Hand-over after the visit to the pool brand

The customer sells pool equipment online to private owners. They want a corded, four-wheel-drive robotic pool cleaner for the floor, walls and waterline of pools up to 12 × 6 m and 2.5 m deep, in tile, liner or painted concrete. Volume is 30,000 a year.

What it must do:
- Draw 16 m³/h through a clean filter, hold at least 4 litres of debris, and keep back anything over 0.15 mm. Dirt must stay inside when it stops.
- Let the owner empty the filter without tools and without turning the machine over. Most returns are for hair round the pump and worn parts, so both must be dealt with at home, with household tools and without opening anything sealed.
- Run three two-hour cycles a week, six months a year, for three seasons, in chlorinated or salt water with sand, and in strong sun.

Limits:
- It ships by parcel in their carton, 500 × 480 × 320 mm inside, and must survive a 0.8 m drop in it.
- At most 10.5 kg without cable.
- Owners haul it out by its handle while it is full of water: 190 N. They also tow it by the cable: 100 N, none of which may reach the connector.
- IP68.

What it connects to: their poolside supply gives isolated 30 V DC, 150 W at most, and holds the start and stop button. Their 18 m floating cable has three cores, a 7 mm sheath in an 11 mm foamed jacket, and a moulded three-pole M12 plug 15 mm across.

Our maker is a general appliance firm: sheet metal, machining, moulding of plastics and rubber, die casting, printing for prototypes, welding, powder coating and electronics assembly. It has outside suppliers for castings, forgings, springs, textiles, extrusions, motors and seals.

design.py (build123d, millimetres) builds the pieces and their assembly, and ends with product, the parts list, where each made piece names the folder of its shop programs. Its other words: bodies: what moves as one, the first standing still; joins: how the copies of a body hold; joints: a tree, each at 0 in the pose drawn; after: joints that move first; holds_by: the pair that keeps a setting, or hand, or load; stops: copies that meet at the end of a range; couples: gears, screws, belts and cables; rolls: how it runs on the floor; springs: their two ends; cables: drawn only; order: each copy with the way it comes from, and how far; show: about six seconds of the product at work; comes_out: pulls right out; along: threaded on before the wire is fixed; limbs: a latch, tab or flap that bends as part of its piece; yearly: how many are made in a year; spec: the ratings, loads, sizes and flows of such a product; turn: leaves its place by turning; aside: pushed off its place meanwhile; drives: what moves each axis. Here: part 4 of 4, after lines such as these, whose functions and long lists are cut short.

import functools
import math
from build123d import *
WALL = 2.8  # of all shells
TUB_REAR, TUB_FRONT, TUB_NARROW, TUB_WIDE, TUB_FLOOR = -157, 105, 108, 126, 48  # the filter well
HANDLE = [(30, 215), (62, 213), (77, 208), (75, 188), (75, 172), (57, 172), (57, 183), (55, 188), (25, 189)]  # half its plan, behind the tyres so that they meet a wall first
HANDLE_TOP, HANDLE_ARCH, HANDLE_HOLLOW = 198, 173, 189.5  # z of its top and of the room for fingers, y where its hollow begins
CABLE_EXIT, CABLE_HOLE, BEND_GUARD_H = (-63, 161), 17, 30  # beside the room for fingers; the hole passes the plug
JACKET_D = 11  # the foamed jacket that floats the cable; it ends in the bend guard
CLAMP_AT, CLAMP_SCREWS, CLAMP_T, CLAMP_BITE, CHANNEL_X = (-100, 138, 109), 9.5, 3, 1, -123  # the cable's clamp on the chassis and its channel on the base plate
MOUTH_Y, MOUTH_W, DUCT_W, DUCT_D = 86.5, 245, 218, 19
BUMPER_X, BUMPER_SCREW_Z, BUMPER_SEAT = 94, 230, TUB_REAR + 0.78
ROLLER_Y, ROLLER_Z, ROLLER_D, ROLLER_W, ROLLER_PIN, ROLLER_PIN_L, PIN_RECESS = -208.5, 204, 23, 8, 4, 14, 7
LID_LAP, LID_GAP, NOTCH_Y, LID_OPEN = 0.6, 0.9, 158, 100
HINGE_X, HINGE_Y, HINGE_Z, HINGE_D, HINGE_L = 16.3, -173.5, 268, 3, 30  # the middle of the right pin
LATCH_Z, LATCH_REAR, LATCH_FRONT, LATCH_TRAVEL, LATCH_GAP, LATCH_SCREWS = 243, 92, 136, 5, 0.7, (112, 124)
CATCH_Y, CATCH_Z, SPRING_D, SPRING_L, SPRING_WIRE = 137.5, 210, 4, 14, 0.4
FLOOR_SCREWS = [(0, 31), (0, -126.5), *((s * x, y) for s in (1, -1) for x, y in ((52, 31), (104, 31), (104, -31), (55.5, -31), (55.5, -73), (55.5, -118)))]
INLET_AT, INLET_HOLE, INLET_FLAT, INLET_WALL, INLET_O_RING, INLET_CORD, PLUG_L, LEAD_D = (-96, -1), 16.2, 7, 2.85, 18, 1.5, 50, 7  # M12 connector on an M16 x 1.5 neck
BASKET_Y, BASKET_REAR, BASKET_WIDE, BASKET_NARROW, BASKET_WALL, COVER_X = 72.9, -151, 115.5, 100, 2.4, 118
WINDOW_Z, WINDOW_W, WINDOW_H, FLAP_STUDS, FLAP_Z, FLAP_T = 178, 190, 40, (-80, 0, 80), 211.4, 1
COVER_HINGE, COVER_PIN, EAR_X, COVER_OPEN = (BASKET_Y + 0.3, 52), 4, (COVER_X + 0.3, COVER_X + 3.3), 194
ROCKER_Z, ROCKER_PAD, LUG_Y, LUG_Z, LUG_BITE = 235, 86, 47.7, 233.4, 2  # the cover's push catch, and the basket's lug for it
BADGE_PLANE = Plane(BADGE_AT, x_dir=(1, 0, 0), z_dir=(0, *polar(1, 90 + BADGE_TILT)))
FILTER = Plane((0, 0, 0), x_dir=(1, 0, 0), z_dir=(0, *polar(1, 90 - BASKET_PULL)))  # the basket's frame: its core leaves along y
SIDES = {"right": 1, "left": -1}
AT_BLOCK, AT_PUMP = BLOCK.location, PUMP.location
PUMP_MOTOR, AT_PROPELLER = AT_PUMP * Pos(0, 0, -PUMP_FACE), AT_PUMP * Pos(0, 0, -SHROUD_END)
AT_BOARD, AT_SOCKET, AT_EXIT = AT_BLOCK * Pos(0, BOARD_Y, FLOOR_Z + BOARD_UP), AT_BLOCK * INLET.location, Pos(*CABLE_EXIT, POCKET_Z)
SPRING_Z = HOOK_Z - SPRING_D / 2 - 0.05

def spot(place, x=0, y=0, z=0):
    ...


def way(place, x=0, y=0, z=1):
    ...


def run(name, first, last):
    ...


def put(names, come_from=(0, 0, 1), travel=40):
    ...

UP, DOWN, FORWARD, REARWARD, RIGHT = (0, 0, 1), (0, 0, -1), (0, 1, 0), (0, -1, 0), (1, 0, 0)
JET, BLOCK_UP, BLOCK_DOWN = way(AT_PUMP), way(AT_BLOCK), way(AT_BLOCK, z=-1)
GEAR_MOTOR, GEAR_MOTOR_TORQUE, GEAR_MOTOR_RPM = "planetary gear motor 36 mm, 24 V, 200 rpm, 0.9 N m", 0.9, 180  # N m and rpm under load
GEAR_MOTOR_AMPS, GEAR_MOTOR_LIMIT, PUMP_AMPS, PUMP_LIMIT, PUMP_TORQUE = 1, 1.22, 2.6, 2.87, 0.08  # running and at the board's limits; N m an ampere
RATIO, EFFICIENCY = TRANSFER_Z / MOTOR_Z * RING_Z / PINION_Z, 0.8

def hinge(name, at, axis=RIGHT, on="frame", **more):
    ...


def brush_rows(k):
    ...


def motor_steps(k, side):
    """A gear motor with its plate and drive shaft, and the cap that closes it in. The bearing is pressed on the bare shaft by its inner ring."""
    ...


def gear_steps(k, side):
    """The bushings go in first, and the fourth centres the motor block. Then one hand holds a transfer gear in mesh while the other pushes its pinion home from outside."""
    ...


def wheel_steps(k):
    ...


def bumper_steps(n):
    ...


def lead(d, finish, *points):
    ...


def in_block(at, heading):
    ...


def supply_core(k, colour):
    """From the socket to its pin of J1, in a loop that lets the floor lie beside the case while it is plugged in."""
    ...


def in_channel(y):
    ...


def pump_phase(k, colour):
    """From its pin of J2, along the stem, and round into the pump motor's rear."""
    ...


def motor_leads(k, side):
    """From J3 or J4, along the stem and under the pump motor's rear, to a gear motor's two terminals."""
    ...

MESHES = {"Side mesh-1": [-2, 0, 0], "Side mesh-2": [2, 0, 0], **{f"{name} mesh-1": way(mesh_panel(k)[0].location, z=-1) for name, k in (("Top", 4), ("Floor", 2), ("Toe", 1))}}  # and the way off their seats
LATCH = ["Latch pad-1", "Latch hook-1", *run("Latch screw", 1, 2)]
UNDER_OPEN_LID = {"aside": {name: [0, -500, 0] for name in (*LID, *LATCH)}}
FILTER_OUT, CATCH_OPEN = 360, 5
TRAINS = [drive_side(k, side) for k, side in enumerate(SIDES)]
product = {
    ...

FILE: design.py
    "joints": [*TRAINS[0][1], *TRAINS[1][1], hinge("propeller", spot(AT_PROPELLER), JET), *(hinge(f"{side} roller", (s * BUMPER_X, ROLLER_Y, ROLLER_Z)) for side, s in SIDES.items()),
               hinge("lid", (0, HINGE_Y, HINGE_Z), range=[0, LID_OPEN], after={"latch": LATCH_TRAVEL}, holds_by="hand"),
               {"name": "latch", "type": "slide", "on": "lid", "moves": "latch", "at": [0, LATCH_SCREWS[0], LATCH_Z], "axis": list(REARWARD), "range": [0, LATCH_TRAVEL]},
               {"name": "filter", "type": "slide", "on": "frame", "moves": "filter", "at": [0, MOUTH_Y, TUB_FLOOR], "axis": list(UP), "range": [0, FILTER_OUT], "comes_out": True, "holds_by": "hand", "after": {"latch": LATCH_TRAVEL, "lid": LID_OPEN}},
               hinge("cover", (0, *COVER_HINGE), (-1, 0, 0), "filter", range=[0, COVER_OPEN], after={"lid": LID_OPEN, "filter": FILTER_OUT, "catch": CATCH_OPEN}, holds_by="hand")],
    "couples": [*TRAINS[0][2], *TRAINS[1][2]],
    "stops": [{"joint": "lid", "at": at, "between": ["Lid-1", "Housing-1"]} for at in (0, LID_OPEN)] + [{"joint": "latch", "at": at, "between": ["Latch pad-1", "Lid-1"]} for at in (0, LATCH_TRAVEL)]
             + [{"joint": "cover", "at": at, "between": ["Filter cover-1", "Basket-1"]} for at in (0, COVER_OPEN)],
    "springs": [{"copy": "Latch spring-1", "from": ["lid", [0, LATCH_REAR, SPRING_Z]], "to": ["latch", [0, LATCH_REAR + SPRING_L, SPRING_Z]]}],
    "limbs": [{"name": "flap", "of": "Flap-1", "box": [[-110, 140, -1], [110, FLAP_Z - 6, 2]], "at": [0, BASKET_Y - FLAP_T, FLAP_Z - 6], "axis": [-1, 0, 0], "range": [0, 60]},
              {"name": "catch", "of": "Filter cover-1", "box": [[-6, LUG_Y - 7, LUG_Z - LUG_BITE - 0.2], [6, BASKET_Y, ROCKER_Z + 5]], "at": [0, BASKET_Y, ROCKER_Z + 1.5], "axis": [-1, 0, 0], "range": [0, CATCH_OPEN]}],
    "drives": [*({"joint": f"{side} rear wheel", "by": [f"Gearbox-{k + 1}", f"Gear motor shaft-{k + 1}"], "rated": round(GEAR_MOTOR_TORQUE * RATIO * EFFICIENCY, 1),
                  "peak": round(GEAR_MOTOR_TORQUE * RATIO * EFFICIENCY * GEAR_MOTOR_LIMIT / GEAR_MOTOR_AMPS, 1), "speed": round(6 * GEAR_MOTOR_RPM / RATIO)}
                 for k, side in enumerate(SIDES)),
               {"joint": "propeller", "by": ["Pump motor-1", "Pump shaft-1"], "rated": round(PUMP_TORQUE * PUMP_AMPS, 2), "peak": round(PUMP_TORQUE * PUMP_LIMIT, 2), "speed": 6 * 2800}],
    "rolls": {"along": list(FORWARD), "wheels": [[f"{side} {end} wheel", f"Tyre-{2 * k + j}"] for k, side in enumerate(SIDES) for j, end in ((1, "rear"), (2, "front"))]},
    # One rail: 30 V, 5 A, isolated and short-circuit-proof, from the poolside control box, whose stop button cuts it. The floating cable, 3 x 1.0 mm2 (plus, minus, data), is drawn from its bend guard on:
    # there its foamed jacket ends, and its sheath runs through its clamp, along the channel under the gears, to the plug on the motor block. The socket's leads go to J1 and a 5 A fuse. From the rail come 5 V for the gates and 3.3 V for controller and accelerometer.
    # Pump motor, 2.6 A for 16 m3/h at 6 kPa: three half-bridges, which a comparator cuts at 2.87 A, J2, 3 x 0.75 mm2; its current tells of a full filter or of running dry.
    # Gear motors, 1 A each at 80% duty, which their drivers limit to 1.22 A: one H-bridge each, J3 left and J4 right, 2 x 0.34 mm2 (AWG 22). There are no brakes or encoders.
    # With the logic that is 4.25 A at the ratings, and 4.9 A with all three at their limits. To stop or reverse, the controller halves the pump's speed, which leaves a quarter of the jet's 6.5 N.
    "cables": [lead(LEAD_D, "black rubber", (spot(AT_SOCKET, z=PLUG_L), way(AT_SOCKET)), in_block((CHANNEL_X - 4, -81, -9), (-0.45, 0.75, -0.5)), in_channel(-38), in_channel(0), in_channel(30), ((CHANNEL_X, 58, 35.5), (0, 1, 0.1)),
                    ((-131, 86, 48), (-0.25, 0.6, 0.75)), ((-135, 104, 82), (-0.1, 0.6, 0.8)), ((-128, 129, 104), (0.6, 0.65, 0.45)), (spot(Pos(*CLAMP_AT), -6), RIGHT), (spot(Pos(*CLAMP_AT), 6), RIGHT),
                    ((-71, 147, 116), (0.6, 0.6, 0.5)), (spot(AT_EXIT, z=-WALL - 3), UP)),
               lead(JACKET_D, "black rubber", (spot(AT_EXIT, z=-WALL - 3), UP), (spot(AT_EXIT, z=BEND_GUARD_H), UP)),
               *(supply_core(k, colour) for k, colour in enumerate(("red", "black", "blue"))), *(pump_phase(k, colour) for k, colour in enumerate(("yellow", "green", "blue"), -1)),
               *motor_leads(0, "right"), *motor_leads(1, "left")],
    "order": [
        {"put": ["Chassis-1"]}, put(["Inlet lip-1"], DOWN), put(["Base plate-1"], DOWN, 200), put(run("Base screw", 1, 5), DOWN),
        {"group": "motor block", "steps": [
            {"put": ["Motor case-1"]}, {"group": "socket", "steps": [{"put": ["Socket-1"]}, put(["Socket O-ring-1"], way(AT_SOCKET, z=-1))]},
            put(["@socket"], way(AT_SOCKET)), put(["Socket nut-1"], way(AT_SOCKET, z=-1), 10), *motor_steps(0, "right"), *motor_steps(1, "left"),
            {"group": "pump cap", "steps": [{"put": ["Pump cap-1"]}, put(["Pump seal-1"], way(AT_PUMP, z=-1)), put(["Pump O-ring-1"], way(AT_PUMP, z=-1))]},
            {"group": "pump motor", "steps": [{"put": ["Pump motor-1", "Pump shaft-1"]}, put(["@pump cap"], JET, 80), put(run("Bonded seal", 1, 4), JET), put(run("Pump motor screw", 1, 4), JET)]},
            put(["@pump motor"], JET, 110), put(run("Pump screw", 1, 4), JET), put(["Propeller-1"], JET), put(["Propeller screw-1"], JET), put(["Nozzle-1"], JET, 90), put(run("Nozzle screw", 1, 2), JET),
            {"group": "floor", "steps": [{"put": ["Motor floor-1"]}, put(["Board-1"], BLOCK_UP), put(run("Board screw", 1, 4), BLOCK_UP), put(["Gasket-1"], BLOCK_UP)]},
            put(["@floor"], BLOCK_DOWN), put(run("Floor screw", 1, len(FLOOR_SCREWS)), BLOCK_DOWN)]},
        put(["@motor block"], UP, 200),
        {"group": "brushes", "steps": [{"put": ["Brush anchor-1"]}, *(put([name], (s, 0, 0), 150) for k, s in enumerate((1, -1)) for name in (f"Brush holder-{k + 1}", *brush_rows(k)))]},
        put(["@brushes"], DOWN, 110), put(run("Anchor screw", 1, 2)), *gear_steps(0, "right"), *gear_steps(1, "left"),
        put(run("Block screw", 1, 4)),  # the feet's wide holes let the block lie where the flanks' bushings hold it
        put(["Plug-1"], way(AT_SOCKET), 15), put(["Cable clamp-1"]), put(run("Clamp screw", 1, 2)),  # the cable is first led through the housing, which then slides down along it
        *(step for k in range(4) for step in wheel_steps(k)), put(["Right float-1", "Left float-1"]),
        {"group": "housing", "steps": [{"put": ["Housing-1"]}, put(run("Rear float", 1, 2), DOWN, 90), *bumper_steps(1), *bumper_steps(2), put(["Hinge pin-1"], RIGHT), put(["Hinge pin-2"], (-1, 0, 0))]},
        {"group": "top", "steps": [{"put": ["Lid-1"]}, put(["Badge-1"], way(BADGE_PLANE.location)), put(["Latch pad-1"]), put(["Latch spring-1"], DOWN), put(["Latch hook-1"], DOWN, 70), put(run("Latch screw", 1, 2), DOWN, 70),
                                   {**put(["@housing"], DOWN, 80), "aside": {name: [0, -LATCH_TRAVEL, 0] for name in LATCH}}, put(run("Keeper", 1, 2), DOWN, 120), put(run("Keeper screw", 1, 2), DOWN, 120)]},
        put(["@top"], UP, 220), put(["Bend guard-1"]),
        {"group": "handle", "steps": [{"put": ["Handle-1"]}, put(["Middle float-1"], DOWN)]}, put(["@handle"], UP, 60), put(run("Handle screw", 1, 2)),
        {**put(run("Housing screw", 1, 2)), **UNDER_OPEN_LID}, {**put(["Pump guard-1"], way(AT_PUMP, 0, 1, 0)), **UNDER_OPEN_LID},
        {"group": "cover", "steps": [{"put": ["Filter cover-1"]}, put(["Flap-1"], REARWARD)]},
        {"group": "filter", "steps": [{"put": ["Basket-1"]}, *({"put": [name], "path": [inward, way(FILTER.location, 0, 260, 0)]} for name, inward in MESHES.items()),
                                      {**put(["@cover"], way(FILTER.location)), "turn": {"at": [0, *COVER_HINGE], "axis": [-1, 0, 0], "angle": 45}}]},
        {**put(["@filter"], UP, 230), **UNDER_OPEN_LID}],
    "show": [{"move": {"roll": 320, "propeller": 2880}, "seconds": 2, "steady": True}, {"move": {"roll": 0, "propeller": 4320}, "seconds": 2, "steady": True},
             {"move": {"latch": LATCH_TRAVEL}, "seconds": 0.3}, {"move": {"lid": LID_OPEN}, "seconds": 0.9}, {"move": {"filter": FILTER_OUT}, "seconds": 0.9},
             {"move": {"catch": CATCH_OPEN}, "seconds": 0.2}, {"move": {"cover": 180}, "seconds": 0.9}],
    "spec": {"size": [430, None, 283], "grams": 9500, "volts": 30, "watts": 150, "ip": 68,
             "loads": [{"on": "Handle-1", "newtons": 190, "way": [0, 0.98, 0.18], "at": [0, HANDLE[-1][1], HANDLE_ARCH + 10]}],  # lifted out of the pool, full of water
             "flows": [{"of": "water", "bar": 0.1, "in": [0, MOUTH_Y, 30], "out": spot(AT_PUMP, 5, 20, -30), "open": {"flap": 50}, "bore": 48}]},
}
